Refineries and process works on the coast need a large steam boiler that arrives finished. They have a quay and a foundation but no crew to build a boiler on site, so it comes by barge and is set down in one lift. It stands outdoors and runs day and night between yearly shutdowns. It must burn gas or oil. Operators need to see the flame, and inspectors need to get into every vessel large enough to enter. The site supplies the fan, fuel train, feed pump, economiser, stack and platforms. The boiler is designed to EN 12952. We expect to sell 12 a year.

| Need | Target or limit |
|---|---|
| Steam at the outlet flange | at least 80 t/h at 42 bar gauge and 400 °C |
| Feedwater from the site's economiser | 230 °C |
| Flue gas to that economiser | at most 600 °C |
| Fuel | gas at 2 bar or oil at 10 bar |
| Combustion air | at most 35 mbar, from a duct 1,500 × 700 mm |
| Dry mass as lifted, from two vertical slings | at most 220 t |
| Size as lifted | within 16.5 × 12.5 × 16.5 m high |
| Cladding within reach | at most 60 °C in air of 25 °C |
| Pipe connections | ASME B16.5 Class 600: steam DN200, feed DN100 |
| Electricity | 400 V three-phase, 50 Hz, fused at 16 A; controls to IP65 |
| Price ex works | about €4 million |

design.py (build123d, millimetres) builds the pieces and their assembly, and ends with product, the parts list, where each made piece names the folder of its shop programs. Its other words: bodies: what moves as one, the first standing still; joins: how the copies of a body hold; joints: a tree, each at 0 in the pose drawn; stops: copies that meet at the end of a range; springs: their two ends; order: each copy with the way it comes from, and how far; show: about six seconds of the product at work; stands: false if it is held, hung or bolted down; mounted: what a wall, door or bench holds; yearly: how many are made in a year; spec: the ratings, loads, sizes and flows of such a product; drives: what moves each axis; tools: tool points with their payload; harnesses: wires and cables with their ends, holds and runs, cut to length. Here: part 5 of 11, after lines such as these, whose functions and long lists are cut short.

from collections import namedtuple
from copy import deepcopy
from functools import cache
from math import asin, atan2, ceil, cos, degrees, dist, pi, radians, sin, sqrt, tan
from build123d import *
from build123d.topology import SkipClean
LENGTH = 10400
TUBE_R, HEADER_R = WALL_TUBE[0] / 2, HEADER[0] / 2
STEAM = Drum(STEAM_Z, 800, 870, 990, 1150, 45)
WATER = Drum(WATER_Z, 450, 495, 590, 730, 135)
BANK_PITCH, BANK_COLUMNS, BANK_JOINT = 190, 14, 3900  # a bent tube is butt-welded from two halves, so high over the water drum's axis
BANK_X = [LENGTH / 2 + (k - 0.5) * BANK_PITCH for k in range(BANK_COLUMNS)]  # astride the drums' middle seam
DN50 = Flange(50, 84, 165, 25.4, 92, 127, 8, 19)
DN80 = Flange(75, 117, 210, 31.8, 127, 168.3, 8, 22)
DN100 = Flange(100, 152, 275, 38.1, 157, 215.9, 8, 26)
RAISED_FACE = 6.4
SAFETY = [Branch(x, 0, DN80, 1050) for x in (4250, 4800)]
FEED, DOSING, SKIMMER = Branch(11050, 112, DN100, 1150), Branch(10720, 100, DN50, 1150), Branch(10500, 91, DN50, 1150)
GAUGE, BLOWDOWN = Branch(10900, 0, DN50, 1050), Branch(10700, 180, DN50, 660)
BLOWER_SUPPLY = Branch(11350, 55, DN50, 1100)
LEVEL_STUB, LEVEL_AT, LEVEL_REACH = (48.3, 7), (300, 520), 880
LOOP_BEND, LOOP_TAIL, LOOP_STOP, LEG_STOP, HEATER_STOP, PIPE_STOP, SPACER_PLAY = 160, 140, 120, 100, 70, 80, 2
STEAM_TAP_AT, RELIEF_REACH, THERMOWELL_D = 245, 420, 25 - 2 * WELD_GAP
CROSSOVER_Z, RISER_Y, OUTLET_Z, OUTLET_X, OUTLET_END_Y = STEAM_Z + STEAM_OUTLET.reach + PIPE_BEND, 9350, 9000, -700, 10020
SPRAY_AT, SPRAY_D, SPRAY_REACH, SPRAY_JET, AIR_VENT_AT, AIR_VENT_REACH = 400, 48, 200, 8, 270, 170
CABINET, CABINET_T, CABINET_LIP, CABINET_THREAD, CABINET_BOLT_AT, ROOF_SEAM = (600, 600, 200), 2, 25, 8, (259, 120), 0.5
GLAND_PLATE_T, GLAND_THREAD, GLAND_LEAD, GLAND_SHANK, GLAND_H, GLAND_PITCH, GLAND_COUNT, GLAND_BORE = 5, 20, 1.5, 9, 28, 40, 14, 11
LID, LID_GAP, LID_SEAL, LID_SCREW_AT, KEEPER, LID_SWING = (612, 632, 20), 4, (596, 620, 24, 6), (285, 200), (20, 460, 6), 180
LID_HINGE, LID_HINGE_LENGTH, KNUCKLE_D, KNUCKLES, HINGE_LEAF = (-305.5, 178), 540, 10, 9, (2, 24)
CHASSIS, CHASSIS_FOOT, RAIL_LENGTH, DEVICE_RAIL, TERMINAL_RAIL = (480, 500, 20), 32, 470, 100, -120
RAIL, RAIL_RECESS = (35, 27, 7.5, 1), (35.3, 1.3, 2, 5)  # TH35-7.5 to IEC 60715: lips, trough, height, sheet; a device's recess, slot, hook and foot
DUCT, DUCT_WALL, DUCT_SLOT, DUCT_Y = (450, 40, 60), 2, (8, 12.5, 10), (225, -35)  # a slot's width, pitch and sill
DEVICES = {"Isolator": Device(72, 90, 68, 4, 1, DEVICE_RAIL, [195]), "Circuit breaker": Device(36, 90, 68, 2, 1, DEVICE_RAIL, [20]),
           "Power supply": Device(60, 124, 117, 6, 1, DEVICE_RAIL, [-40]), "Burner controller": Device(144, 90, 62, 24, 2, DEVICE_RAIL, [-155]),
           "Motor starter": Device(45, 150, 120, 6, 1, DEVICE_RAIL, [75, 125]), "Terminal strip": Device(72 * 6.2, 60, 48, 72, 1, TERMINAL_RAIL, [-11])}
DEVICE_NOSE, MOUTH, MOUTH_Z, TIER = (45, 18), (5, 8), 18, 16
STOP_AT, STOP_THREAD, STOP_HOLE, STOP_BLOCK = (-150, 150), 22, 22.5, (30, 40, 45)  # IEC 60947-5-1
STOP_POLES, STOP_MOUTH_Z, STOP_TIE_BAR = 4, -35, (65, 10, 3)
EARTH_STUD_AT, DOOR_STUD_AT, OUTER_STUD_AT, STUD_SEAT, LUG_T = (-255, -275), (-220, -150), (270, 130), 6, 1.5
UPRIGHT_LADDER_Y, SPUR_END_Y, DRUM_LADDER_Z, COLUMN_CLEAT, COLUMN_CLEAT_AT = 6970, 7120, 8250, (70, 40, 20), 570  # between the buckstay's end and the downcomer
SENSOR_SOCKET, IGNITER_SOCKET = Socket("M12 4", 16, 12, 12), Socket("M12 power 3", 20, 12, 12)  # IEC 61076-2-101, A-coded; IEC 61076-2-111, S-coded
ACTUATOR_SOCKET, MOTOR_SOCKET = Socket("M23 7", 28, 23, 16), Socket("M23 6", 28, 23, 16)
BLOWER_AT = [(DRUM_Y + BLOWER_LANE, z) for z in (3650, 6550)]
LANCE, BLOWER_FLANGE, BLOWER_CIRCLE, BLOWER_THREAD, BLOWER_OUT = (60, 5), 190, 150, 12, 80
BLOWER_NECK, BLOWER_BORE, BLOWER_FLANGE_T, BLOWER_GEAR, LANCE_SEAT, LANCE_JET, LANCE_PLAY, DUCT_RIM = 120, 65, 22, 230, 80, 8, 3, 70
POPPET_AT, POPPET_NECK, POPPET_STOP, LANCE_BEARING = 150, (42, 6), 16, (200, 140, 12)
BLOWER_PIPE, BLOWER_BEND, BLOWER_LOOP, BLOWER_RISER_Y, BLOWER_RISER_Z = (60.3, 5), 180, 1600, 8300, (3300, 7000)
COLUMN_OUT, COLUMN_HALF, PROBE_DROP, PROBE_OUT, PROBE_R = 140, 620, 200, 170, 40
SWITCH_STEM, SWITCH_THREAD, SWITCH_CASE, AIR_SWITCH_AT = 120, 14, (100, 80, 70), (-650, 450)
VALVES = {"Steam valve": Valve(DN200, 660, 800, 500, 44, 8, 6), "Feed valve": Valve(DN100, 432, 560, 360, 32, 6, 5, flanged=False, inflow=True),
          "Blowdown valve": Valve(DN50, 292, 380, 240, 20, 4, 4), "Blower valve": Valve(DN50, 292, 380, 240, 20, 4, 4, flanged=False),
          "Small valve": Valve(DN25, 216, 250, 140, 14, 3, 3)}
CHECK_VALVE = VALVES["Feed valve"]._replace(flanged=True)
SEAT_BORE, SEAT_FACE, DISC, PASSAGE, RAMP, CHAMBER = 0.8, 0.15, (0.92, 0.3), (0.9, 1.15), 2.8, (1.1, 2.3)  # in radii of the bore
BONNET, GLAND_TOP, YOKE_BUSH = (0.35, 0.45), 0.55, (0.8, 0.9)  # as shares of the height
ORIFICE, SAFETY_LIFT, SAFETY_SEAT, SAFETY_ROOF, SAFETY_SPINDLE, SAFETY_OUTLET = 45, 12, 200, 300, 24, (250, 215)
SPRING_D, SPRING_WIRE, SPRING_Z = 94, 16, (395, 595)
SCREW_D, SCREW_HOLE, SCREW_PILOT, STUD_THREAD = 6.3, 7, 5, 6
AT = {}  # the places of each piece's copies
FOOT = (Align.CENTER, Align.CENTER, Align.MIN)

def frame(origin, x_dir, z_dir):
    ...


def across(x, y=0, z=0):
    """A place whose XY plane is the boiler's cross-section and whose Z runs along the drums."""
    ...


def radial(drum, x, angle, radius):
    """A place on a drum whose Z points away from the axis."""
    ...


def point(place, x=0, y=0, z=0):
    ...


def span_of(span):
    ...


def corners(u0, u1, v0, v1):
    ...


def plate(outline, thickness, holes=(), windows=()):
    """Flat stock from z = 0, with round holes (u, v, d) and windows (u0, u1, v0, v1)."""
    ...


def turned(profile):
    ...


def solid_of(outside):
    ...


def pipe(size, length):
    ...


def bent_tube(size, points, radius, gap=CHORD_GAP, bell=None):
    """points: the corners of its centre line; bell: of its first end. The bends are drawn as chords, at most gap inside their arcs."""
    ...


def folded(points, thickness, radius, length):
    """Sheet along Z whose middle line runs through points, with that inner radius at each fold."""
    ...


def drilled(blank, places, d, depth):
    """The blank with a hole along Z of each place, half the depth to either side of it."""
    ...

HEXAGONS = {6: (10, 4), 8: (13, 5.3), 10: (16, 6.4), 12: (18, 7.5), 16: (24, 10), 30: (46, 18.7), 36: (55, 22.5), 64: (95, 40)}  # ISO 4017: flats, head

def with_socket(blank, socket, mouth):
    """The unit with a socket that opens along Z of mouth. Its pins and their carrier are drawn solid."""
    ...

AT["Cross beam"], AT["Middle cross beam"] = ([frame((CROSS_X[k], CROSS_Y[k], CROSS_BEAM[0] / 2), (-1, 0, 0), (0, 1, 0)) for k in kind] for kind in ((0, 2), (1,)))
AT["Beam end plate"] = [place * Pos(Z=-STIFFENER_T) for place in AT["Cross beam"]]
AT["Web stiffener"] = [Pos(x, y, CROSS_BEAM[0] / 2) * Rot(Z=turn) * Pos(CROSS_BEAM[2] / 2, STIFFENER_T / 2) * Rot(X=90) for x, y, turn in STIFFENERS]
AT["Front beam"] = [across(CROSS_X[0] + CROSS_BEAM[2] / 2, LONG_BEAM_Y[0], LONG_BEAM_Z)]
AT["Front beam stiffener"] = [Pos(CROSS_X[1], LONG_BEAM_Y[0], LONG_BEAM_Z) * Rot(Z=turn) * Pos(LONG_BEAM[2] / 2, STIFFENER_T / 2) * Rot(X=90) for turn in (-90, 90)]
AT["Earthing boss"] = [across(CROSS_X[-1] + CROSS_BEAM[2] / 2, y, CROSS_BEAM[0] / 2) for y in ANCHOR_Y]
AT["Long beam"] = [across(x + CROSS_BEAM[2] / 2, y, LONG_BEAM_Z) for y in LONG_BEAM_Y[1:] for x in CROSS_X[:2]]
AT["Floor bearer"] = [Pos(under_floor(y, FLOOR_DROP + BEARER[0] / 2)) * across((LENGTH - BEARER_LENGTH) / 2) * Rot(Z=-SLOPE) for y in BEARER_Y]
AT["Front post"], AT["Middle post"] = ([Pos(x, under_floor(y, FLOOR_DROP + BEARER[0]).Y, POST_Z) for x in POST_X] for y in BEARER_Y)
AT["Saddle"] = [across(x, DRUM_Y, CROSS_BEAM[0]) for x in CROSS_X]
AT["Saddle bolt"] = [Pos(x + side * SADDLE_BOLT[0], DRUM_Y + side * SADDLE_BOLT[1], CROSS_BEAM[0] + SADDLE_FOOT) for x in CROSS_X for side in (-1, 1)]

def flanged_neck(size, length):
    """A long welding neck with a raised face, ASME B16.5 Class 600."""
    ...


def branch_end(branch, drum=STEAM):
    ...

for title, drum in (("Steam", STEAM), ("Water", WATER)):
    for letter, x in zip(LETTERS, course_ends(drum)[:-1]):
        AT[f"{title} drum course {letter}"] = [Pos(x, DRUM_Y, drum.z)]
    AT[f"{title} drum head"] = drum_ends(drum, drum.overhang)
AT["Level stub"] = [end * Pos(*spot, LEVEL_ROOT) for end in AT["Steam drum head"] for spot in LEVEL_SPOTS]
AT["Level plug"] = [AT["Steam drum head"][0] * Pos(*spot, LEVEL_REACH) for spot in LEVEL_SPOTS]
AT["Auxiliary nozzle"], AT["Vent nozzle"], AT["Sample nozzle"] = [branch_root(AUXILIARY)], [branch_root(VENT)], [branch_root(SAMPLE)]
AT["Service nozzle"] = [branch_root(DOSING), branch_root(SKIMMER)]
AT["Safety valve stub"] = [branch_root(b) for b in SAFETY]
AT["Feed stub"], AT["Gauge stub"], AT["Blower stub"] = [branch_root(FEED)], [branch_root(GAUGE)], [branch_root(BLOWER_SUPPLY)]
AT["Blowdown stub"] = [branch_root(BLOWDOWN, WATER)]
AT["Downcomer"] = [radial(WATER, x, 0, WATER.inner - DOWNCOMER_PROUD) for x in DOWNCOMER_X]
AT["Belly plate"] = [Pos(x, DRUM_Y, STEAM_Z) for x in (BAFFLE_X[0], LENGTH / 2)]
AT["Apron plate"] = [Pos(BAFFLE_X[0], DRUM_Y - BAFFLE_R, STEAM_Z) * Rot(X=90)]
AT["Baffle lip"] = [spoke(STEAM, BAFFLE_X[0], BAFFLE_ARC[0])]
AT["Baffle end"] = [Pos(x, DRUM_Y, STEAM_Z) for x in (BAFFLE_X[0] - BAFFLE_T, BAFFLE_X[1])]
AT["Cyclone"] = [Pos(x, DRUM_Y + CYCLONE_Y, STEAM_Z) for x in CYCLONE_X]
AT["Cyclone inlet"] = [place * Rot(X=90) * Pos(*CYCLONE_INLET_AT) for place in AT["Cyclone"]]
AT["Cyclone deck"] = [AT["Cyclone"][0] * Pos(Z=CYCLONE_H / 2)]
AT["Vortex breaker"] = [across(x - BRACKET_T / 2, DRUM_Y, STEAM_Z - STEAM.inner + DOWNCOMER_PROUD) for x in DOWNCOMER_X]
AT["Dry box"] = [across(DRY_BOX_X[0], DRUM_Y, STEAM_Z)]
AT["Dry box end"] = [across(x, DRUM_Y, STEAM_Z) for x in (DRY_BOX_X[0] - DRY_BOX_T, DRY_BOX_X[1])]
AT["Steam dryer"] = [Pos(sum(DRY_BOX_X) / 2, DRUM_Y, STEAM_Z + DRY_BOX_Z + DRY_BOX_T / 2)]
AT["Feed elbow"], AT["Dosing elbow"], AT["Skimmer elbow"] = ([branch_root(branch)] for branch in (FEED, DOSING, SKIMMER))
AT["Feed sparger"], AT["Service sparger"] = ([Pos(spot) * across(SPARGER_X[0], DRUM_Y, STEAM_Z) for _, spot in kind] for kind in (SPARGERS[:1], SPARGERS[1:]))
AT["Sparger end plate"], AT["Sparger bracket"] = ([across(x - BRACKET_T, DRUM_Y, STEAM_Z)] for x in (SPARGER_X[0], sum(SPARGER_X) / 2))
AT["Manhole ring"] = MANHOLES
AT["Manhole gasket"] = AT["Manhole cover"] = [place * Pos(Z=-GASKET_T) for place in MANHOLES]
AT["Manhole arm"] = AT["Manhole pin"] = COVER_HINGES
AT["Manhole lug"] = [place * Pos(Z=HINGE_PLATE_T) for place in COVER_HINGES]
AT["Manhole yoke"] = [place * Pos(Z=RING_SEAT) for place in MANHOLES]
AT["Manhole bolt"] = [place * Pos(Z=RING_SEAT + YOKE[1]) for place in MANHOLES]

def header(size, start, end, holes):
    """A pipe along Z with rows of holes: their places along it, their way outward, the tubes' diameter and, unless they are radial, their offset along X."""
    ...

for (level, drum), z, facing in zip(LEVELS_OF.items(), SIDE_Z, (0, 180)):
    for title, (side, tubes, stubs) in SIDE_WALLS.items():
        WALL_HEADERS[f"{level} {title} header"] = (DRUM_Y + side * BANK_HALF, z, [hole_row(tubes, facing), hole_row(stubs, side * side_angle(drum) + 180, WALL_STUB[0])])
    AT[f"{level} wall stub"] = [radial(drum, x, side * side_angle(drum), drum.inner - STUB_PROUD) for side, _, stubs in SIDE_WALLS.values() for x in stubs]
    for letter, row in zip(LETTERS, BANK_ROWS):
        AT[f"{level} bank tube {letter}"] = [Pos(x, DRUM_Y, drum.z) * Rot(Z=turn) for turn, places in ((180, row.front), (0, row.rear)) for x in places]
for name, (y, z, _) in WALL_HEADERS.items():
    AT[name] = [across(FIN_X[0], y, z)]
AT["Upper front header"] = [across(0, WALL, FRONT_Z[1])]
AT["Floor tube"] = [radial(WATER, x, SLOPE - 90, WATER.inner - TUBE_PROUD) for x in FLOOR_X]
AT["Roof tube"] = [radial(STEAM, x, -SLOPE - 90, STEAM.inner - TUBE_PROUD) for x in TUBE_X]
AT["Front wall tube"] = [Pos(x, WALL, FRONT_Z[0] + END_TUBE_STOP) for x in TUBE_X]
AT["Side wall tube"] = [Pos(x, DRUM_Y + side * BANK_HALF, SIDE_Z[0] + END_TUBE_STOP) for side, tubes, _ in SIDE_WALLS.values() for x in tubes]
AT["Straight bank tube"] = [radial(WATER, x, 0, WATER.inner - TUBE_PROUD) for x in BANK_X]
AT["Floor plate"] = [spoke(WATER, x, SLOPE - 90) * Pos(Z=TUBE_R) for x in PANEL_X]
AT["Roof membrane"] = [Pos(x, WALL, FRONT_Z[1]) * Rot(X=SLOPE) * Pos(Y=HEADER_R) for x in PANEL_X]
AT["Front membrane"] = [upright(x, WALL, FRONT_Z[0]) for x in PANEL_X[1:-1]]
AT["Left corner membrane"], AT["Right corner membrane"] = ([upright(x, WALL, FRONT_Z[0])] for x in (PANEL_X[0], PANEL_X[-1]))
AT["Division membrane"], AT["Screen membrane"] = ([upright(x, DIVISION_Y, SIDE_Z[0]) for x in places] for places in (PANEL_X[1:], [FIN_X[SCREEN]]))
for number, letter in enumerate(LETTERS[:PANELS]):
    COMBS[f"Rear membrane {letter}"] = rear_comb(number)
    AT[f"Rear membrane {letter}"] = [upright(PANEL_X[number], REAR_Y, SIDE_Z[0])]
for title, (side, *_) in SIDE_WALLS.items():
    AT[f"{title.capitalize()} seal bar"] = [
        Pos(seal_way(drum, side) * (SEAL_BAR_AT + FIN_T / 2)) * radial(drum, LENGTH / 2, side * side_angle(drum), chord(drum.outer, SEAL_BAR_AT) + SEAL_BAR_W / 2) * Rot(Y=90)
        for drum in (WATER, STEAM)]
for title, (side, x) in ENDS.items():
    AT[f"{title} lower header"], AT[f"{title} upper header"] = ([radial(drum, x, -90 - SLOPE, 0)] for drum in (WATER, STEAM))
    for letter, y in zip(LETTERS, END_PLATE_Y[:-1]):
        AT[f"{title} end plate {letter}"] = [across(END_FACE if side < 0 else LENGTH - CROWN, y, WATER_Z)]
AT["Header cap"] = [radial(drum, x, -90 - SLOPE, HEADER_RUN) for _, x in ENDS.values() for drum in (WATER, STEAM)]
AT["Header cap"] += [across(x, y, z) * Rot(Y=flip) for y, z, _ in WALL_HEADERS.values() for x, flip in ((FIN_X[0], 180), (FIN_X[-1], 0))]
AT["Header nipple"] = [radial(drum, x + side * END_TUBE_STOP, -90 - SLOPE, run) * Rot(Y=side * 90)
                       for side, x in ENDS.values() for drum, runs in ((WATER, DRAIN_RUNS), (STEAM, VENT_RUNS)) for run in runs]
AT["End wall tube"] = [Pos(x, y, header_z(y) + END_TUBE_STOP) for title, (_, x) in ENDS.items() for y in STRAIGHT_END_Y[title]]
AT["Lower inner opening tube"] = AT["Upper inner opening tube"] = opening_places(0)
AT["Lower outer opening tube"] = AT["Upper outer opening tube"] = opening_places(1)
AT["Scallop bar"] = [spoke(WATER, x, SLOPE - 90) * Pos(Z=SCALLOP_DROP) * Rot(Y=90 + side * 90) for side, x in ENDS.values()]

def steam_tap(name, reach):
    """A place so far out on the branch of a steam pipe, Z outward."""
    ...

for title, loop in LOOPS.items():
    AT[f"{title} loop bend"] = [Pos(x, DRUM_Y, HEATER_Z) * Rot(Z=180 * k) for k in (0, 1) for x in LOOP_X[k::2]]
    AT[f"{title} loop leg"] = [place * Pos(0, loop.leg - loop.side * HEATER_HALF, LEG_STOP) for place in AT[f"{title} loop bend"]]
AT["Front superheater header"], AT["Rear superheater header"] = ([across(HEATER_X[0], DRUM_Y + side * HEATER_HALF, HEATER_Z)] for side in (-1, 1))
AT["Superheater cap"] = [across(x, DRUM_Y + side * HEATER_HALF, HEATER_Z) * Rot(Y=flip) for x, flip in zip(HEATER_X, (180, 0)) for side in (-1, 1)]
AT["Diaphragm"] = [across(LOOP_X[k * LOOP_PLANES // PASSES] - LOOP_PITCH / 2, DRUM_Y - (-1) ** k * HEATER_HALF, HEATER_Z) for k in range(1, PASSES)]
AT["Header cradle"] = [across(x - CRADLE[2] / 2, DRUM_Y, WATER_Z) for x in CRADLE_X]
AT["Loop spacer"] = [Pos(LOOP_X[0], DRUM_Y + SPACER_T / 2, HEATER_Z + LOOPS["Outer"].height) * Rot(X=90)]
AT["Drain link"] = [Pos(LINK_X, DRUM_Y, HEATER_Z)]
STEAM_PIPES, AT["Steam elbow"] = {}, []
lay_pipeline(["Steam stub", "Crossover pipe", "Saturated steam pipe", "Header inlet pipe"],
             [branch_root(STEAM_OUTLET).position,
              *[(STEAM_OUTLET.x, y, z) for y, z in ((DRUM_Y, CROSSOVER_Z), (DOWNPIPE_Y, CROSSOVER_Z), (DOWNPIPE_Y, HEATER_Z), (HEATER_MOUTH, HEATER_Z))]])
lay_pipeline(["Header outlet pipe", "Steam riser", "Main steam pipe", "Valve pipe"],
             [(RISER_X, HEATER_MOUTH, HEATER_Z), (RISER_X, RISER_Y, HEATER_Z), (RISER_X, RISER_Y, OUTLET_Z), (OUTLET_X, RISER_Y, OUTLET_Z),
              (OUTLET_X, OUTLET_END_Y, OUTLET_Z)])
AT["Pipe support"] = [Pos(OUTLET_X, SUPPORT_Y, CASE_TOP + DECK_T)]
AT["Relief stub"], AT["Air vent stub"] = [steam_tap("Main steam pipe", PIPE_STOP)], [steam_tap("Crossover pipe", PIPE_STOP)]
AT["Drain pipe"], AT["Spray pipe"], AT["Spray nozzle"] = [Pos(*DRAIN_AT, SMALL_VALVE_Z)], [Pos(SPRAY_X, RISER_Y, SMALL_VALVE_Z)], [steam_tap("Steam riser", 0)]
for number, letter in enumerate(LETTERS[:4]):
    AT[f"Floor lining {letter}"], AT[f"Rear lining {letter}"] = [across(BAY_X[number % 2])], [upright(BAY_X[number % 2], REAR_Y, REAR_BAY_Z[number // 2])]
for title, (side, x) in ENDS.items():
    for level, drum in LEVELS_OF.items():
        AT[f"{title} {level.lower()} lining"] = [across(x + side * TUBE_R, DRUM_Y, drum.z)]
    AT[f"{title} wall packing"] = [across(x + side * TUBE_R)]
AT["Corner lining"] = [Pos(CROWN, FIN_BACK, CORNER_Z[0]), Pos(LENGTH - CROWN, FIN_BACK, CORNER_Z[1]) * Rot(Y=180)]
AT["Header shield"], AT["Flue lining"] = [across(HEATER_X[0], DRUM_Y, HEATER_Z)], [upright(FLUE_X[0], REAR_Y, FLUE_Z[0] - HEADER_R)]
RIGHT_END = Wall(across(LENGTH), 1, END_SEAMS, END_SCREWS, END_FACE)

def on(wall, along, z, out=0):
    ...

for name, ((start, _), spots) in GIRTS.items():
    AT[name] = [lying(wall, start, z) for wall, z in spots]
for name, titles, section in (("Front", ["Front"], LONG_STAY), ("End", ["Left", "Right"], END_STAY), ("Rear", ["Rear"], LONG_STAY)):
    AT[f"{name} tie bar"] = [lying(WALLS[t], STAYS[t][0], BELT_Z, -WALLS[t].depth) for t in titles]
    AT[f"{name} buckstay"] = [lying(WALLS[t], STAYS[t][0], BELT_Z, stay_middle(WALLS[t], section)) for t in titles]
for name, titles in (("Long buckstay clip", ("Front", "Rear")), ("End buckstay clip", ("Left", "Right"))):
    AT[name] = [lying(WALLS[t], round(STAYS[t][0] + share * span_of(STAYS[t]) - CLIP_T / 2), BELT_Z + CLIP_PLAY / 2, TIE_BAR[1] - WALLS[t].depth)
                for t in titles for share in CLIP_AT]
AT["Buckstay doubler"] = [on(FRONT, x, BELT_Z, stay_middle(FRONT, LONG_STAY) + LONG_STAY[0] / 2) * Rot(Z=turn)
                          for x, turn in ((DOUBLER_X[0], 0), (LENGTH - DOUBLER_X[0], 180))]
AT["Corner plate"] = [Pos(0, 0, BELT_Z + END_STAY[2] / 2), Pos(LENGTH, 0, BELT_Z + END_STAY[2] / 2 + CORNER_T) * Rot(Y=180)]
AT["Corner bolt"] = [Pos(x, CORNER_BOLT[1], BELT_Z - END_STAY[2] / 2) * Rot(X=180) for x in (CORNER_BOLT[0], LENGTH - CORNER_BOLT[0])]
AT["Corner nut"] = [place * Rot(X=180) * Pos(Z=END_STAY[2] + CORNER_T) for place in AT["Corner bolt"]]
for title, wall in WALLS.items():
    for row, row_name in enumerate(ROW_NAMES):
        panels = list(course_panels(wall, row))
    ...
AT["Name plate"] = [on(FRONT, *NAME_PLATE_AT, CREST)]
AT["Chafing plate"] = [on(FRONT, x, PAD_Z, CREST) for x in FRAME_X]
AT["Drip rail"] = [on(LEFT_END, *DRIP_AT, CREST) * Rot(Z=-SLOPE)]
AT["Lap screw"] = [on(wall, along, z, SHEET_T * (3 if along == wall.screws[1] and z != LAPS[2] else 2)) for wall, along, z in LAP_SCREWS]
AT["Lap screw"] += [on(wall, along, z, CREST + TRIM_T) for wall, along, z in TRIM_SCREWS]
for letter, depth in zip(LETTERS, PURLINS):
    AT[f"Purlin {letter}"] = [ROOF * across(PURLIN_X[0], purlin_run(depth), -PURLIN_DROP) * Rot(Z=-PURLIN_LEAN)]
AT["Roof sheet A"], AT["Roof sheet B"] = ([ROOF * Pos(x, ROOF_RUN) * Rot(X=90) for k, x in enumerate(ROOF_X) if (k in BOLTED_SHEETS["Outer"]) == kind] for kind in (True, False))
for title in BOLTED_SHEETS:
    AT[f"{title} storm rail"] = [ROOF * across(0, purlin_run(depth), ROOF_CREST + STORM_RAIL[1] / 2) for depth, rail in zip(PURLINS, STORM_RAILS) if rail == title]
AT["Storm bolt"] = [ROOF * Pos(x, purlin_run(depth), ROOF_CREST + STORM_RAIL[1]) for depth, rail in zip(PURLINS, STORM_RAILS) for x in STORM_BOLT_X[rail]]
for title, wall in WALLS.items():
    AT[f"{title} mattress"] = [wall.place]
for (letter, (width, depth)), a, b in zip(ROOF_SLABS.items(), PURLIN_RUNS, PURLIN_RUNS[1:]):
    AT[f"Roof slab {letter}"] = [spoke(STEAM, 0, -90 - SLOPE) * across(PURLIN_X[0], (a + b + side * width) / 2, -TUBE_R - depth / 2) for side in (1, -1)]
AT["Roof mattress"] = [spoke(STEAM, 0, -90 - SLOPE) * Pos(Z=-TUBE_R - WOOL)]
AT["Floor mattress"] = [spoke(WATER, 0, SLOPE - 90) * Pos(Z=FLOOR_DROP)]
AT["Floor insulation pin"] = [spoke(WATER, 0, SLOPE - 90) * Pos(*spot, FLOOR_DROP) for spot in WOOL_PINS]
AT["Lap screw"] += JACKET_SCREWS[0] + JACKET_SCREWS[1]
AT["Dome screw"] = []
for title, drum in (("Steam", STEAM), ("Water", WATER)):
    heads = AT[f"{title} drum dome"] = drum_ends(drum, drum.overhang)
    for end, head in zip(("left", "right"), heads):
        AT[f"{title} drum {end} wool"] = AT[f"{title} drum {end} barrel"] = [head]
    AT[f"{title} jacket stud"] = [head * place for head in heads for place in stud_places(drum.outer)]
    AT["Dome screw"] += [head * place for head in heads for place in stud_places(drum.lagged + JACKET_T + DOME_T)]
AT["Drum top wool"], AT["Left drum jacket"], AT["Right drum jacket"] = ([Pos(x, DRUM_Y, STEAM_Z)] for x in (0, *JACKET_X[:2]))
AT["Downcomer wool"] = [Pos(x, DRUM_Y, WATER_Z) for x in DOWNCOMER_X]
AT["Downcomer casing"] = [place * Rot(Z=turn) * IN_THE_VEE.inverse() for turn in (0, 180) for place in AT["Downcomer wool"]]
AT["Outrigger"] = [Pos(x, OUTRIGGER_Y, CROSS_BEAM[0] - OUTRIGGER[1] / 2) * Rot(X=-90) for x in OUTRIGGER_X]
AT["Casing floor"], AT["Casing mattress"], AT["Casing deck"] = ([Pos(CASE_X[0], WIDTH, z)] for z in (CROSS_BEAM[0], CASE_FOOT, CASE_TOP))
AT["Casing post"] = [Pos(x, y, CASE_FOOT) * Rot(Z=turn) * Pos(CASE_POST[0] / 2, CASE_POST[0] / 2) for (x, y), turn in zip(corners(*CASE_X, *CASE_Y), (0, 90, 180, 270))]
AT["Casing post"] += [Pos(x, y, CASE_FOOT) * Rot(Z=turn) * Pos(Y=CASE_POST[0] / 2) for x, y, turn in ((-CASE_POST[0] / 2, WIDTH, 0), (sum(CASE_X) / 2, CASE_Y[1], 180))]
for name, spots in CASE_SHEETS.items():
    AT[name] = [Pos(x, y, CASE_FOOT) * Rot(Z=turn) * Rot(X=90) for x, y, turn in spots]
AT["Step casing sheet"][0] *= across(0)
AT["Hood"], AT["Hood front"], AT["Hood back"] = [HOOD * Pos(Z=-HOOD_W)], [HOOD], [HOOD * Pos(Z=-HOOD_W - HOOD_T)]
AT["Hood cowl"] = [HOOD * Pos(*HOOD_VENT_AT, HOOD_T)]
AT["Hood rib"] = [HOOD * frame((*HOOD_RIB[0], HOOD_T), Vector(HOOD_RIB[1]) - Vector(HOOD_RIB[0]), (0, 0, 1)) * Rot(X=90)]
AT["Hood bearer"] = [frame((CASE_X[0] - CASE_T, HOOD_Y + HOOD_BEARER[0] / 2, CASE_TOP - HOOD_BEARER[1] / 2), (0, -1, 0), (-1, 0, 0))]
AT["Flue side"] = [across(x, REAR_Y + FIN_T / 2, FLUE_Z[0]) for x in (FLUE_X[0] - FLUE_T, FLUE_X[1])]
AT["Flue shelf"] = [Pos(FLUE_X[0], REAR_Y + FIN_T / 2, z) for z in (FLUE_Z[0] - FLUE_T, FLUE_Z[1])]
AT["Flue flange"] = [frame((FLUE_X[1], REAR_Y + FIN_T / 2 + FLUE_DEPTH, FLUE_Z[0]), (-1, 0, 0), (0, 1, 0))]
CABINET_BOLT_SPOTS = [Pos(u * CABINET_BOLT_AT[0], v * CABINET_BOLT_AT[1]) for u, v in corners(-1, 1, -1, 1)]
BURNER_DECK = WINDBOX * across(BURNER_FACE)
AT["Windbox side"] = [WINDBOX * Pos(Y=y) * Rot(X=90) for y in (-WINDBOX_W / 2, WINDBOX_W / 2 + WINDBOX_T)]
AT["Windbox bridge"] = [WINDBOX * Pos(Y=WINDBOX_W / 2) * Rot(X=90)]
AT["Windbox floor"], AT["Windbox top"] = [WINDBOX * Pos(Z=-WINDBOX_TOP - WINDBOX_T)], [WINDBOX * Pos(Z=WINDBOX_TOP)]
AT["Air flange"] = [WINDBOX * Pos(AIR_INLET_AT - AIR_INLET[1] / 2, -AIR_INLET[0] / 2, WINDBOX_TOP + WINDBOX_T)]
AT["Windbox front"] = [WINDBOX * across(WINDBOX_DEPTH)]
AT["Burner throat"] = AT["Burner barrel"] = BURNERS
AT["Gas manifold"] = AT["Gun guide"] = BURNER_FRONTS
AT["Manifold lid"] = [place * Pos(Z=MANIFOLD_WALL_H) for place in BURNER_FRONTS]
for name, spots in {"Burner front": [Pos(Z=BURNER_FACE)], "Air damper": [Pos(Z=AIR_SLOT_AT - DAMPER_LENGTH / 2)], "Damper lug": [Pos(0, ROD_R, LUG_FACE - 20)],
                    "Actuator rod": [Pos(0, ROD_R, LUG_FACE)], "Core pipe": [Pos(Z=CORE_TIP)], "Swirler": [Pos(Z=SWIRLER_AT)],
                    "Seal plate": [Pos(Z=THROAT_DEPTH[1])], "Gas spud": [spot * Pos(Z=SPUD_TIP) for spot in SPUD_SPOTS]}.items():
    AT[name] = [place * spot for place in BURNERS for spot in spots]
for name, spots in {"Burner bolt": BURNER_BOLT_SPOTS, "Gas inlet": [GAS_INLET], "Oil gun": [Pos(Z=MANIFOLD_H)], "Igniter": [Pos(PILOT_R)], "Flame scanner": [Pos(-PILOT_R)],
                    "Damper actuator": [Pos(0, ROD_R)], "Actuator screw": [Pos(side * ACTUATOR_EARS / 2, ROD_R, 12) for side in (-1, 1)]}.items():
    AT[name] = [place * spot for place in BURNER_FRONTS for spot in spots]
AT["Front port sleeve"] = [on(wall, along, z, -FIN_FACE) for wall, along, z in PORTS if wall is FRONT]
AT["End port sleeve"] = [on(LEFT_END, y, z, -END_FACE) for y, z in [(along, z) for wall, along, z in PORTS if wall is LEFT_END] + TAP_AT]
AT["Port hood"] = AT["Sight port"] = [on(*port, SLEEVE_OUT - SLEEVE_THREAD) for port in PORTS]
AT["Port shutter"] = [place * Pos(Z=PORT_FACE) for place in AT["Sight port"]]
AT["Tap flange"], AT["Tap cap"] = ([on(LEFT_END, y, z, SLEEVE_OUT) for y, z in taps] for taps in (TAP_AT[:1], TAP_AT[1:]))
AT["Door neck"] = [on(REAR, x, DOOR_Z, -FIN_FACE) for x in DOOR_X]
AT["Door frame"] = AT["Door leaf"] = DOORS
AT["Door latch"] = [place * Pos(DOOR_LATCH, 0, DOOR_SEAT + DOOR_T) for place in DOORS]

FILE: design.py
def make_lance_plug():
    return solid_of(LANCE_PLUG)


def make_lance_bearing():
    """Bridges the two bank tubes beside the lance."""
    width, height, thickness = LANCE_BEARING
    return plate(corners(-width / 2, width / 2, -height / 2, height / 2), thickness, [(0, 0, LANCE[0] + LANCE_PLAY)])


def make_blower_supply_pipe():
    """From the drum's steam space down to the stop valve; its loop takes up the drum's growth."""
    return bent_tube(BLOWER_PIPE, BLOWER_LINE, BLOWER_BEND)


def make_blower_riser():
    """Feeds both heads, and ends in the valve that drains it."""
    return header(BLOWER_PIPE, 0, span_of(BLOWER_RISER_Z), BLOWER_RISER_HOLES)


POPPET, POPPET_BORE = Pos(Z=POPPET_AT) * Rot(Y=90), POPPET_NECK[0] - 2 * POPPET_NECK[1]
POPPET_REACH, BLOWER_RISER_X = BLOWER_RISER_Y - POPPET_STOP - BLOWER_AT[0][0], LENGTH + BLOWER_OUT + POPPET_AT
BLOWER_RISER_HOLES = [([z - BLOWER_RISER_Z[0] for _, z in BLOWER_AT], Vector(0, -1, 0), POPPET_NECK[0])]

BLOWER_INLET = Vector(BLOWER_RISER_X, BLOWER_RISER_Y, BLOWER_RISER_Z[1] + VALVES["Blower valve"].length)
BLOWER_KNEE = radial(STEAM, BLOWER_SUPPLY.x, BLOWER_SUPPLY.angle, BLOWER_LOOP).position - BLOWER_INLET
BLOWER_LINE = [branch_end(BLOWER_SUPPLY).position - BLOWER_INLET, BLOWER_KNEE, (BLOWER_KNEE.X, BLOWER_KNEE.Y, 1000), (0, 0, 300), (0, 0, 0)]
AT["Blower supply pipe"], AT["Blower riser"] = [Pos(BLOWER_INLET)], [Pos(BLOWER_RISER_X, BLOWER_RISER_Y, BLOWER_RISER_Z[0])]
LANCE_PLUG = [(LANCE[0] / 2 - 6, -20), (LANCE[0] / 2, -14), (LANCE[0] / 2, 0)]
LANCE_TIP = BANK_X[0] - 100
LANCE_LENGTH = LENGTH + BLOWER_OUT + LANCE_SEAT - LANCE_TIP
LANCE_JETS = [(0, LANCE[0] / 2, x + BANK_PITCH / 2 - LANCE_TIP) for x in BANK_X[:-1]]
BLOWER_SPOTS = [Rot(Z=45 + 90 * k) * Pos(BLOWER_CIRCLE / 2) for k in range(4)]
BLOWER_MOTOR = Pos(0, 380, BLOWER_GEAR + 65) * Rot(X=-90)
MOTOR_BOX, MOTOR_BOX_AT = (80, 80, 80), Pos(88, 250, BLOWER_MOTOR.position.Z)
MOTOR_CLAMP_AT = Pos(0, MOTOR_BOX_AT.position.Y, 10) * Rot(Y=90)
MOTOR_MOUTH = MOTOR_BOX_AT * Rot(X=180) * Pos(Z=MOTOR_BOX[2] / 2 + MOTOR_SOCKET.length)
BLOWERS = AT["Blower sleeve"] = AT["Blower head"] = AT["Blower spindle"] = [on(RIGHT_END, y, z, BLOWER_OUT) for y, z in BLOWER_AT]
AT["Blower bolt"] = [place * spot * Pos(Z=20) for place in BLOWERS for spot in BLOWER_SPOTS]
AT["Blower lance"] = AT["Lance plug"] = [across(LANCE_TIP, y, z) for y, z in BLOWER_AT]
AT["Lance bearing"] = [across(x + TUBE_R, y, z) for y, z in BLOWER_AT for x in (BANK_X[0], BANK_X[-1])]


# ---------------------------------------------------------------- Valves and gauges

def valve_run(valve):
    """From the welding end to the back of the flange."""
    return valve.length - valve.flanged * (valve.size.t + RAISED_FACE)


def valve_stem(valve):
    return Pos(Z=valve_run(valve) / 2) * Rot(Y=90)


def valve_lift(valve):
    return valve.pitch * valve.turns


def valve_body(valve):
    """Along Z from its welding end, with the bonnet along X. The inlet dips under the seat and the outlet leaves over it; inflow: the inlet is the far end."""
    r, neck, run, (low, high) = valve.size.bore / 2, valve.size.neck / 2, valve_run(valve), (share * valve.height for share in BONNET)
    wall, middle = 10 + SEAT_FACE * r, run / 2
    half, bonnet = [(neck, 0), (neck, middle - RAMP * r - wall / 2), (sum(PASSAGE) * r + wall, middle - r)], CHAMBER[0] * r + wall
    with BuildPart() as part:
        add(solid_of(half + [(radius, run - z) for radius, z in reversed(half)]))
        if valve.flanged:
            add(flanged_neck(valve.size, valve.length))
        with Locations(valve_stem(valve)):
            add(solid_of([(bonnet, 0), (bonnet, low), (bonnet + 2 * wall, low), (bonnet + 2 * wall, high), (valve.stem, high), (valve.stem, GLAND_TOP * valve.height)]))
        with BuildSketch(Plane(valve_stem(valve)).offset(high)), PolarLocations(bonnet + wall, 8, 22.5):
            RegularPolygon(0.8 * wall, 6)
        extrude(amount=wall)
        for end, way in ((0, -1), (valve.length, 1)):
            dip = PASSAGE[1] * r * (-way if valve.inflow else way)
            rings = [(r, 0, end), (r, 0, middle + way * RAMP * r), (PASSAGE[0] * r, dip, middle + way * PASSAGE[0] * r), (PASSAGE[0] * r, dip, middle - way * PASSAGE[0] * r)]
            add(Solid.make_loft([Wire.make_circle(radius, Plane((x, 0, z))) for radius, x, z in rings], ruled=True), mode=Mode.SUBTRACT)
        with Locations(valve_stem(valve)):
            add(solid_of([(r * u, r * v) for u, v in ((SEAT_BORE, -1), (SEAT_BORE, SEAT_FACE), (CHAMBER[0], SEAT_FACE), CHAMBER)]), mode=Mode.SUBTRACT)
    return part.part


def make_valve(valve):
    """The stem screws through the bush of an outside yoke."""
    foot, (low, high) = BONNET[1] * valve.height, (share * valve.height for share in YOKE_BUSH)
    arm = [(1.7 * valve.stem, foot), (2.5 * valve.stem, foot), (2.1 * valve.stem, high), (0, high), (0, low), (1.4 * valve.stem, low)]
    with BuildPart() as part:
        add(valve_body(valve))
        with BuildSketch(Plane(valve_stem(valve) * Rot(X=90))):
            Polygon(*arm, align=None)
            mirror(about=Plane.YZ)
        extrude(amount=valve.stem / 2, both=True)
        with Locations(valve_stem(valve)):
            add(solid_of([(1.2 * valve.stem, low), (1.2 * valve.stem, high)]))
            Cylinder(valve.stem / 2, valve.height, align=FOOT, mode=Mode.SUBTRACT)
            Cylinder(valve.stem / 2 + 0.05, GLAND_TOP * valve.height, align=FOOT, mode=Mode.SUBTRACT)
    return part.part


def valve_disc(valve, top):
    """It lies on the seat; at full lift the collar of its stem meets the bonnet."""
    r, stem = valve.size.bore / 2, valve.stem / 2
    seat, back, collar = SEAT_FACE * r, (SEAT_FACE + DISC[1]) * r, CHAMBER[1] * r - valve_lift(valve)
    return solid_of([(DISC[0] * r, seat), (DISC[0] * r, back), (stem, back), (stem, collar - stem), (1.4 * stem, collar), (stem, collar), (stem, top)])


def make_valve_wheel(valve):
    rim = valve.stem / 4 + 4
    with BuildPart() as part:
        add(valve_disc(valve, valve.height))
        with BuildSketch(Plane.XZ), Locations((valve.wheel / 2 - rim, valve.height)):
            RegularPolygon(rim, 8, rotation=22.5)
        revolve(axis=Axis.Z)
        with Locations((0, 0, valve.height)):
            Cylinder(valve.stem, 2 * rim)
            with PolarLocations(0, 5):
                Box(valve.wheel / 2 - rim, 1.2 * rim, 0.7 * rim, align=(Align.MIN, Align.CENTER, Align.CENTER))
    return part.part


def make_check_valve():
    """A lift check valve; its cover guides the disc."""
    with BuildPart() as part:
        add(valve_body(CHECK_VALVE))
        with Locations(valve_stem(CHECK_VALVE)):
            Cylinder(CHECK_VALVE.stem / 2 + 0.1, BONNET[1] * CHECK_VALVE.height, align=FOOT, mode=Mode.SUBTRACT)
    return part.part


def make_check_valve_disc():
    return valve_disc(CHECK_VALVE, BONNET[0] * CHECK_VALVE.height)


def make_safety_valve():
    """Nozzle, bowl and outlet, and an open yoke with the adjusting screw, its cap and the easing lever."""
    r, bore, lip, washer = DN80.neck / 2, DN80.bore / 2, ORIFICE / 2, (SPRING_D + SPRING_WIRE) / 2
    with BuildPart() as part:
        add(solid_of([(r, 0), (r, 80), (120, 130), (120, SAFETY_ROOF), (145, SAFETY_ROOF), (145, 345)]))
        with Locations((0, 0, 345)), GridLocations(200, 0, 2, 1):
            Box(30, 50, 315, align=FOOT)
        with Locations((0, 0, 660)):
            Box(230, 50, 40, align=FOOT)
        add(solid_of([(washer, SPRING_Z[1]), (washer, SPRING_Z[1] + 15), (22, SPRING_Z[1] + 15), (22, 650), (38, 650), (38, 800)]))
        with Locations((-110, 0, 770)):
            Box(280, 14, 28)
        with Locations(SAFETY_MOUTH * Pos(Z=-170)):
            add(flanged_neck(DN100, 170))
        with Locations(SAFETY_MOUTH):
            Hole(DN100.bore / 2, 190)
        add(turned([(0, 0), (bore, 0), (bore, 80), (lip, 150), (lip, SAFETY_SEAT), (lip + 6, SAFETY_SEAT), (lip + 18, 150), (95, 150), (95, SAFETY_ROOF), (0, SAFETY_ROOF)]),
            mode=Mode.SUBTRACT)
        Cylinder(SAFETY_SPINDLE / 2 + 0.05, 750, align=FOOT, mode=Mode.SUBTRACT)
    return part.part


def make_safety_spindle():
    """Disc, lift stop and the spring's lower washer."""
    r, disc, stop, washer = SAFETY_SPINDLE / 2, ORIFICE / 2 + 12, SAFETY_ROOF - SAFETY_LIFT, (SPRING_D + SPRING_WIRE) / 2
    return solid_of([(disc, SAFETY_SEAT), (disc, SAFETY_SEAT + 20), (2 * r, SAFETY_SEAT + 30), (2 * r, stop), (r, stop), (r, SPRING_Z[0] - 25),
                     (washer, SPRING_Z[0] - 10), (washer, SPRING_Z[0]), (r, SPRING_Z[0]), (r, 730)])


def make_safety_spring():
    """Seven turns with ground ends, drawn as their envelope."""
    return pipe((SPRING_D + SPRING_WIRE, SPRING_WIRE), span_of(SPRING_Z))


def make_pressure_switch():
    """On a stem M20 x 1.5 that keeps the heat from it; its socket opens toward +X."""
    stem, (width, height, depth) = SWITCH_STEM, SWITCH_CASE
    with BuildPart() as part:
        add(solid_of([(GLAND_THREAD / 2, -SWITCH_THREAD), (GLAND_THREAD / 2, 0), (7, 0), (7, stem)]))
        with BuildSketch():
            RegularPolygon(27 / 2, 6, major_radius=False)
        extrude(amount=12)
        with Locations((0, 0, stem)):
            Box(width, height, depth, align=FOOT)
    return with_socket(part.part, SENSOR_SOCKET, SWITCH_MOUTH)


def make_pressure_gauge():
    with BuildPart() as part:
        add(turned([(0, 0), (DN50.neck / 2, 0), (DN50.neck / 2, 40), (12, 70), (12, 250), (0, 250)]))
        with Locations((0, 0, 350)):
            Cylinder(125, 60, rotation=(0, 90, 0))
    return part.part


def make_steam_thermometer():
    """Its well reaches to the middle of the pipe."""
    r = THERMOWELL_D / 2
    return solid_of([(9, 0), (r, PIPE_STOP), (r, 180), (7, 180), (7, 260), (80, 260), (80, 300)])


def make_water_column():
    """With two level glasses, a low-water probe, a tapping for the pressure switch and two cleats for the cable ladder."""
    with BuildPart() as part:
        with Locations((0, 0, COLUMN_OUT)):
            Cylinder(57, 2 * COLUMN_HALF, rotation=(90, 0, 0))
            with GridLocations(0, 640, 1, 2):
                Cylinder(17, 380, rotation=(0, 90, 0))
            with GridLocations(380, 0, 2, 1):
                Box(80, 760, 90)
            with GridLocations(0, 2 * COLUMN_CLEAT_AT, 1, 2):
                Box(*COLUMN_CLEAT, align=(Align.MAX, Align.CENTER, Align.CENTER))
        with GridLocations(0, 2 * LEVEL_AT[1], 1, 2):
            Cylinder(LEVEL_STUB[0] / 2, COLUMN_OUT, align=FOOT)
        with Locations((0, -PROBE_DROP, COLUMN_OUT)):
            add(solid_of([(16, 0), (16, PROBE_OUT - 50), (PROBE_R, PROBE_OUT - 50), (PROBE_R, PROBE_OUT + 50)]))
        with Locations((0, 0, COLUMN_OUT)):
            Cylinder(46, 2 * COLUMN_HALF - 40, rotation=(90, 0, 0), mode=Mode.SUBTRACT)
        with GridLocations(0, 2 * LEVEL_AT[1], 1, 2):
            Cylinder(LEVEL_STUB[0] / 2 - LEVEL_STUB[1], COLUMN_OUT, align=FOOT, mode=Mode.SUBTRACT)
        with Locations(COLUMN_TOP):
            Hole(GLAND_THREAD / 2, 30)
    return with_socket(part.part, SENSOR_SOCKET, PROBE_MOUTH)


SAFETY_MOUTH, COLUMN_TOP = Pos(0, *SAFETY_OUTLET) * Rot(X=-90), Pos(0, COLUMN_HALF, COLUMN_OUT) * Rot(X=-90)
SWITCH_MOUTH = Pos(SWITCH_CASE[0] / 2 + SENSOR_SOCKET.length, 0, SWITCH_STEM + SWITCH_CASE[2] / 2) * Rot(Y=90)
PROBE_MOUTH = Pos(0, -PROBE_DROP - PROBE_R - SENSOR_SOCKET.length, COLUMN_OUT + PROBE_OUT) * Rot(X=90)
HAND_VALVES = {  # by its job: the piece and its place
    "steam valve": ("Steam valve", frame((OUTLET_X, OUTLET_END_Y, OUTLET_Z), (0, 0, 1), (0, 1, 0))),
    "feed valve": ("Feed valve", branch_end(FEED) * Rot(Z=-90)),
    "blowdown valve": ("Blowdown valve", branch_end(BLOWDOWN, WATER)),
    "blower drain valve": ("Blowdown valve", AT["Blower riser"][0] * Rot(X=180)),
    "blower stop valve": ("Blower valve", Pos(BLOWER_INLET) * Rot(X=180)),
    "superheater drain valve": ("Small valve", frame(AT["Drain pipe"][0].position, (0, 1, 0), (0, 0, -1))),
    "spray valve": ("Small valve", frame(AT["Spray pipe"][0].position, (0, 1, 0), (0, 0, -1))),
    "air vent valve": ("Small valve", steam_tap("Crossover pipe", AIR_VENT_REACH))}
for name, valve in VALVES.items():
    AT[name] = [place for piece, place in HAND_VALVES.values() if piece == name]
    AT[f"{name} wheel"] = [place * valve_stem(valve) for place in AT[name]]
AT["Check valve"] = [AT["Feed valve"][0] * Pos(Z=VALVES["Feed valve"].length)]
AT["Check valve disc"] = [AT["Check valve"][0] * valve_stem(CHECK_VALVE)]
AT["Safety valve"] = AT["Safety spindle"] = [*map(branch_end, SAFETY), steam_tap("Main steam pipe", RELIEF_REACH)]
AT["Safety spring"] = [place * Pos(Z=SPRING_Z[0]) for place in AT["Safety valve"]]
AT["Pressure gauge"], AT["Steam thermometer"] = [branch_end(GAUGE)], [steam_tap("Valve pipe", 0)]
AT["Water column"] = [AT["Steam drum head"][1] * Pos(-LEVEL_AT[0], 0, LEVEL_REACH)]
AT["Steam pressure switch"], AT["Air pressure switch"] = [AT["Water column"][0] * COLUMN_TOP * Rot(Z=180)], [BURNER_DECK * Pos(*AIR_SWITCH_AT)]


# ---------------------------------------------------------------- Burner cabinet

def mirrored(half):
    return [(-u, v) for u, v in reversed(half)] + half


def make_cabinet():
    """Back, sides, roof and the lips for the door's seal; Z runs down it. The roof's seams are welded, and sealant closes the bolt holes in its back."""
    bolts = [CABINET_SHELL.inverse() * spot for spot in CABINET_BOLT_SPOTS]
    screws = [CABINET_SHELL.inverse() * spot * Pos(Z=CABINET[2]) for spot in LID_SCREW_SPOTS]
    reliefs = ROOF_FOLDS[-1] + 2 * CABINET_T
    with BuildPart() as part:
        add(folded(*CABINET_FOLDS))
        Box(reliefs, 2 * ROOF_RELIEF, ROOF_RELIEF, align=FOOT, mode=Mode.SUBTRACT)
        with Locations((0, CABINET[2], -ROOF_SEAM)):
            Box(CABINET[0], CABINET[2] - ROOF_RELIEF, CABINET_T, align=(Align.CENTER, Align.MAX, Align.MAX))
            Box(reliefs, ROOF_RELIEF, CABINET_T, align=(Align.CENTER, Align.MAX, Align.MAX), mode=Mode.SUBTRACT)
        with Locations(ROOF_SHELL):
            add(folded(*ROOF_FOLDS))
    return drilled(part.part, bolts + screws, CABINET_THREAD + 1, 4 * CABINET_T)


def make_gland_plate():
    """The cabinet's floor: all cables come in from below, out of the rain."""
    width, _, depth = CABINET
    return plate(corners(-width / 2, width / 2, 0, depth), GLAND_PLATE_T, [(x, WIRE_Z, GLAND_THREAD) for x in GLAND_X])  # M20 x 1.5


def make_door_keeper():
    width, length, thickness = KEEPER
    return plate(corners(-width / 2, width / 2, -length / 2, length / 2), thickness, [(0, spot.position.Y, CABINET_THREAD) for spot in LID_SCREW_SPOTS])  # M8


def make_cabinet_door():
    """A pan whose inner face lies at z = 0; its rims point toward the cabinet."""
    with BuildPart() as part:
        for turn, folds in zip((0, 90), LID_FOLDS):
            with Locations(Rot(Z=turn) * Pos(Y=folds[-1] / 2) * Rot(X=90)):
                add(folded(*folds))
        with Locations(*LID_SCREW_SPOTS):
            Hole((CABINET_THREAD + 1) / 2)
        with Locations(STOP_AT):
            Hole(STOP_HOLE / 2)
    return part.part


def make_cabinet_gasket():
    """At its free thickness; the door squeezes it by a third."""
    width, height, band, thickness = LID_SEAL
    return plate(corners(-width / 2, width / 2, -height / 2, height / 2), thickness, [(spot.position.X, spot.position.Y, CABINET_THREAD + 1) for spot in LID_SCREW_SPOTS],
                 [(band - width / 2, width / 2 - band, band - height / 2, height / 2 - band)])

def make_hinge_leaf(moving):
    """Half a continuous hinge about Z; the fixed leaf has the pin."""
    (thickness, reach), pitch, r = HINGE_LEAF, LID_HINGE_LENGTH / KNUCKLES, KNUCKLE_D / 2
    face = -(LID[0] if moving else CABINET[0]) / 2 - LID_HINGE[0]
    with BuildPart() as part:
        with BuildSketch():
            Circle(r)
            with Locations((face, -reach * moving)):
                Rectangle(thickness, reach, align=(Align.MAX, Align.MIN))
        extrude(amount=LID_HINGE_LENGTH / 2, both=True)
        with Locations(*[(0, 0, (k - KNUCKLES // 2) * pitch) for k in range(1 - moving, KNUCKLES, 2)]):
            Box(2 * KNUCKLE_D, KNUCKLE_D + 1, pitch + 0.2, mode=Mode.SUBTRACT)
        Cylinder(r / 2 + 0.05 * moving, LID_HINGE_LENGTH, mode=Mode.SUBTRACT if moving else Mode.ADD)
    return part.part


def make_mounting_plate():
    """A hat section; the cabinet's bolts pass through its feet."""
    return drilled(folded(*CHASSIS_FOLDS), [CHASSIS_SHELL.inverse() * spot for spot in CABINET_BOLT_SPOTS], CABINET_THREAD + 1, 6 * CABINET_T)


def make_mounting_rail():
    lips, trough, height, t = RAIL
    outside, inside = [(trough / 2, 0), (trough / 2, height - t), (lips / 2, height - t)], [(trough / 2 - t, t), (trough / 2 - t, height), (lips / 2, height)]
    with BuildPart() as part:
        with BuildSketch(Plane.YZ):
            Polygon(*mirrored(outside), *mirrored(inside)[::-1], align=None)
        extrude(amount=RAIL_LENGTH / 2, both=True)
    return part.part


def make_wiring_duct():
    """Along X. Its snap-on cover is drawn in one piece with it."""
    (length, width, height), (slot, pitch, sill) = DUCT, DUCT_SLOT
    with BuildPart() as part:
        Box(length, width, height, align=FOOT)
        with Locations((0, 0, DUCT_WALL)):
            Box(length, width - 2 * DUCT_WALL, height - 2 * DUCT_WALL, align=FOOT, mode=Mode.SUBTRACT)
        with Locations((0, 0, sill)), GridLocations(pitch, 0, round(length / pitch) - 1, 1):
            Box(slot, width, height - sill - 2 * DUCT_WALL, align=FOOT, mode=Mode.SUBTRACT)
    return part.part


def make_rail_device(name):
    """Its recess lies on the rail's lips at z = 0. Each pole has a mouth for one wire, and its release, above and below."""
    (width, height, depth, poles, tiers, *_), (recess, slot, hook, foot) = DEVICES[name], RAIL_RECESS
    nose, shoulder = min(DEVICE_NOSE[0], height / 2) / 2, depth - DEVICE_NOSE[1]
    with BuildPart() as part:
        with BuildSketch(Plane.YZ):
            Polygon(*mirrored([(recess / 2, 0), (recess / 2, -slot), (recess / 2 - hook, -slot), (recess / 2, -foot), (height / 2, -foot), (height / 2, shoulder),
                               (nose, shoulder), (nose, depth)]), align=None)
        extrude(amount=width / 2, both=True)
        with Locations(*[(0, 0, MOUTH_Z + k * TIER) for k in range(tiers)]), GridLocations(width / poles, height, poles, 2):
            Box(MOUTH[0], 2 * MOUTH[1], MOUTH[0], mode=Mode.SUBTRACT)
        with Locations((0, 0, shoulder)), GridLocations(width / poles, height - MOUTH[1] - 4, poles, 2):
            Hole(2, 4)
        if name in ("Isolator", "Circuit breaker", "Motor starter"):
            with Locations((0, 6, depth)):
                Box(width - 8, 8, 10, align=FOOT)
    return part.part


def make_stop_button():
    return solid_of([(STOP_THREAD / 2, -16), (STOP_THREAD / 2, 0), (15, 0), (15, 10), (10, 10), (10, 20), (20, 20), (20, 30), (14, 35)])


def make_stop_contact():
    """Its ring nut draws the button onto the door. Its mouths and the bar to which its wires are tied point to the hinge."""
    with BuildPart() as part:
        Box(*STOP_BLOCK, align=(Align.CENTER, Align.CENTER, Align.MAX))
        with Locations((0, 0, STOP_MOUTH_Z + MOUTH[0])):
            Box(*STOP_TIE_BAR, align=(Align.MAX, Align.CENTER, Align.MIN))
        Hole(STOP_THREAD / 2, 18)
        with Locations((-STOP_BLOCK[0] / 2, 0, STOP_MOUTH_Z)), GridLocations(0, STOP_BLOCK[1] / STOP_POLES, 1, STOP_POLES):
            Box(2 * MOUTH[1], MOUTH[0], MOUTH[0], mode=Mode.SUBTRACT)
    return part.part


def make_earth_stud():
    """Its nut stands on the one lug that it takes; the seat is kept free of paint."""
    with BuildPart() as part:
        add(solid_of([(8, 0), (8, STUD_SEAT), (STUD_THREAD / 2, STUD_SEAT), (STUD_THREAD / 2, 20)]))
        with BuildSketch(Plane.XY.offset(STUD_SEAT + LUG_T)):
            RegularPolygon(HEXAGONS[STUD_THREAD][0] / 2, 6, major_radius=False)
        extrude(amount=5)
    return part.part


def make_cable_gland():
    with BuildPart() as part:
        add(solid_of([(GLAND_THREAD / 2, -GLAND_SHANK), (GLAND_THREAD / 2, GLAND_H - 4), (8, GLAND_H)]))
        with BuildSketch(Plane.XY, Plane.XY.offset(14)):
            RegularPolygon(12, 6, major_radius=False)
        extrude(amount=7)
        Hole(GLAND_BORE / 2)
    return part.part


CABINET_SIDE, CABINET_MIDDLE = (CABINET[0] - CABINET_T) / 2, CABINET_T / 2
CABINET_FOLDS = (mirrored([(CABINET_SIDE, CABINET_MIDDLE), (CABINET_SIDE, CABINET[2] - CABINET_MIDDLE), (CABINET[0] / 2 - CABINET_LIP, CABINET[2] - CABINET_MIDDLE)]),
                 CABINET_T, CABINET_T, CABINET[1])
ROOF_RELIEF, ROOF_Z = 2 * CABINET_T, -ROOF_SEAM - CABINET_MIDDLE
ROOF_FOLDS = ([(CABINET_MIDDLE, ROOF_RELIEF), (CABINET_MIDDLE, ROOF_Z), (CABINET[2] - CABINET_MIDDLE, ROOF_Z), (CABINET[2] - CABINET_MIDDLE, CABINET_LIP)],
              CABINET_T, CABINET_T, CABINET[0] - 2 * (CABINET_LIP + ROOF_SEAM))  # short enough for a punch that passes between the lips
ROOF_SHELL = frame((-ROOF_FOLDS[-1] / 2, 0, 0), (0, 1, 0), (1, 0, 0))
CHASSIS_FOLDS = (mirrored([(CHASSIS[0] / 2, CHASSIS[2] - CABINET_MIDDLE), (CHASSIS[0] / 2, CABINET_MIDDLE), (CHASSIS[0] / 2 + CHASSIS_FOOT, CABINET_MIDDLE)]),
                 CABINET_T, CABINET_T, CHASSIS[1])
LID_FOLDS = [(mirrored([(width / 2 - CABINET_MIDDLE, CABINET_MIDDLE), (width / 2 - CABINET_MIDDLE, CABINET_T - LID[2])]), CABINET_T, CABINET_T, length - 4 * CABINET_T)
             for width, length in (LID[:2], LID[1::-1])]
CABINET_SHELL, CHASSIS_SHELL = Pos(Y=CABINET[1] / 2) * Rot(X=90), Pos(0, CHASSIS[1] / 2, CABINET_T) * Rot(X=90)
LID_SCREW_SPOTS = [Pos(LID_SCREW_AT[0], side * LID_SCREW_AT[1]) for side in (-1, 1)]
GLAND_X = [(k - (GLAND_COUNT - 1) / 2) * GLAND_PITCH for k in range(GLAND_COUNT)]
RAIL_Z, LID_Z, GLAND_Y = CABINET_T + CHASSIS[2], CABINET[2] + LID_GAP, CABINET[1] / 2 + GLAND_PLATE_T
WIRE_Z = RAIL_Z + RAIL[2] + MOUTH_Z
for name, spots in {
        "Cabinet": [CABINET_SHELL], "Gland plate": [Pos(Y=-CABINET[1] / 2) * Rot(X=90)],
        "Door keeper": [Pos(LID_SCREW_AT[0], 0, CABINET[2] - CABINET_T - KEEPER[2])],
        "Earth stud": [Pos(*DOOR_STUD_AT, LID_Z) * Rot(X=180), Pos(*EARTH_STUD_AT, CABINET_T), Pos(OUTER_STUD_AT[0], -GLAND_Y, OUTER_STUD_AT[1]) * Rot(X=90)],
        "Cabinet door": [Pos(Z=LID_Z)], "Cabinet gasket": [Pos(Z=LID_Z - LID_SEAL[3])],
        **dict.fromkeys(("Fixed hinge leaf", "Moving hinge leaf"), [Pos(LID_HINGE[0], 0, LID_HINGE[1]) * Rot(X=-90)]),
        "Stop button": [Pos(*STOP_AT, LID_Z + CABINET_T)], "Stop contact": [Pos(*STOP_AT, LID_Z)], "Mounting plate": [CHASSIS_SHELL],
        "Cabinet bolt": [spot * Pos(Z=2 * CABINET_T) for spot in CABINET_BOLT_SPOTS] + [spot * Pos(Z=LID_Z + CABINET_T) for spot in LID_SCREW_SPOTS],
        "Mounting rail": [Pos(0, y, RAIL_Z) for y in (TERMINAL_RAIL, DEVICE_RAIL)], "Wiring duct": [Pos(0, y, RAIL_Z) for y in DUCT_Y],
        "Cable gland": [Pos(x, -GLAND_Y, WIRE_Z) * Rot(X=90) for x in GLAND_X],
        **{name: [Pos(x, device.rail, RAIL_Z + RAIL[2]) for x in device.spots] for name, device in DEVICES.items()}}.items():
    AT[name] = [BURNER_DECK * spot for spot in spots]


# ---------------------------------------------------------------- Cable ladders
# Stock lengths, tees and feet are cut to suit and joined into two runs; each run is drawn as one piece

UP, DOWN, LEFT, RIGHT, FORE, AFT = Vector(0, 0, 1), Vector(0, 0, -1), Vector(-1, 0, 0), Vector(1, 0, 0), Vector(0, -1, 0), Vector(0, 1, 0)
Flight = namedtuple("Flight", "place length width rungs feet")  # place: Z along it, and Y up from the rungs' faces


def deck(x, y, z=0):
    """A point measured from the middle of the cabinet's back."""
    return Vector(point(BURNER_DECK, x, y, z))


def flight(start, end, up, width, rungs, feet=()):
    """A straight length between two points in the middle of its bed; rungs and feet are measured from the first."""
    return Flight(frame(start, up.cross(end - start), end - start), (end - start).length, width, list(rungs), feet)
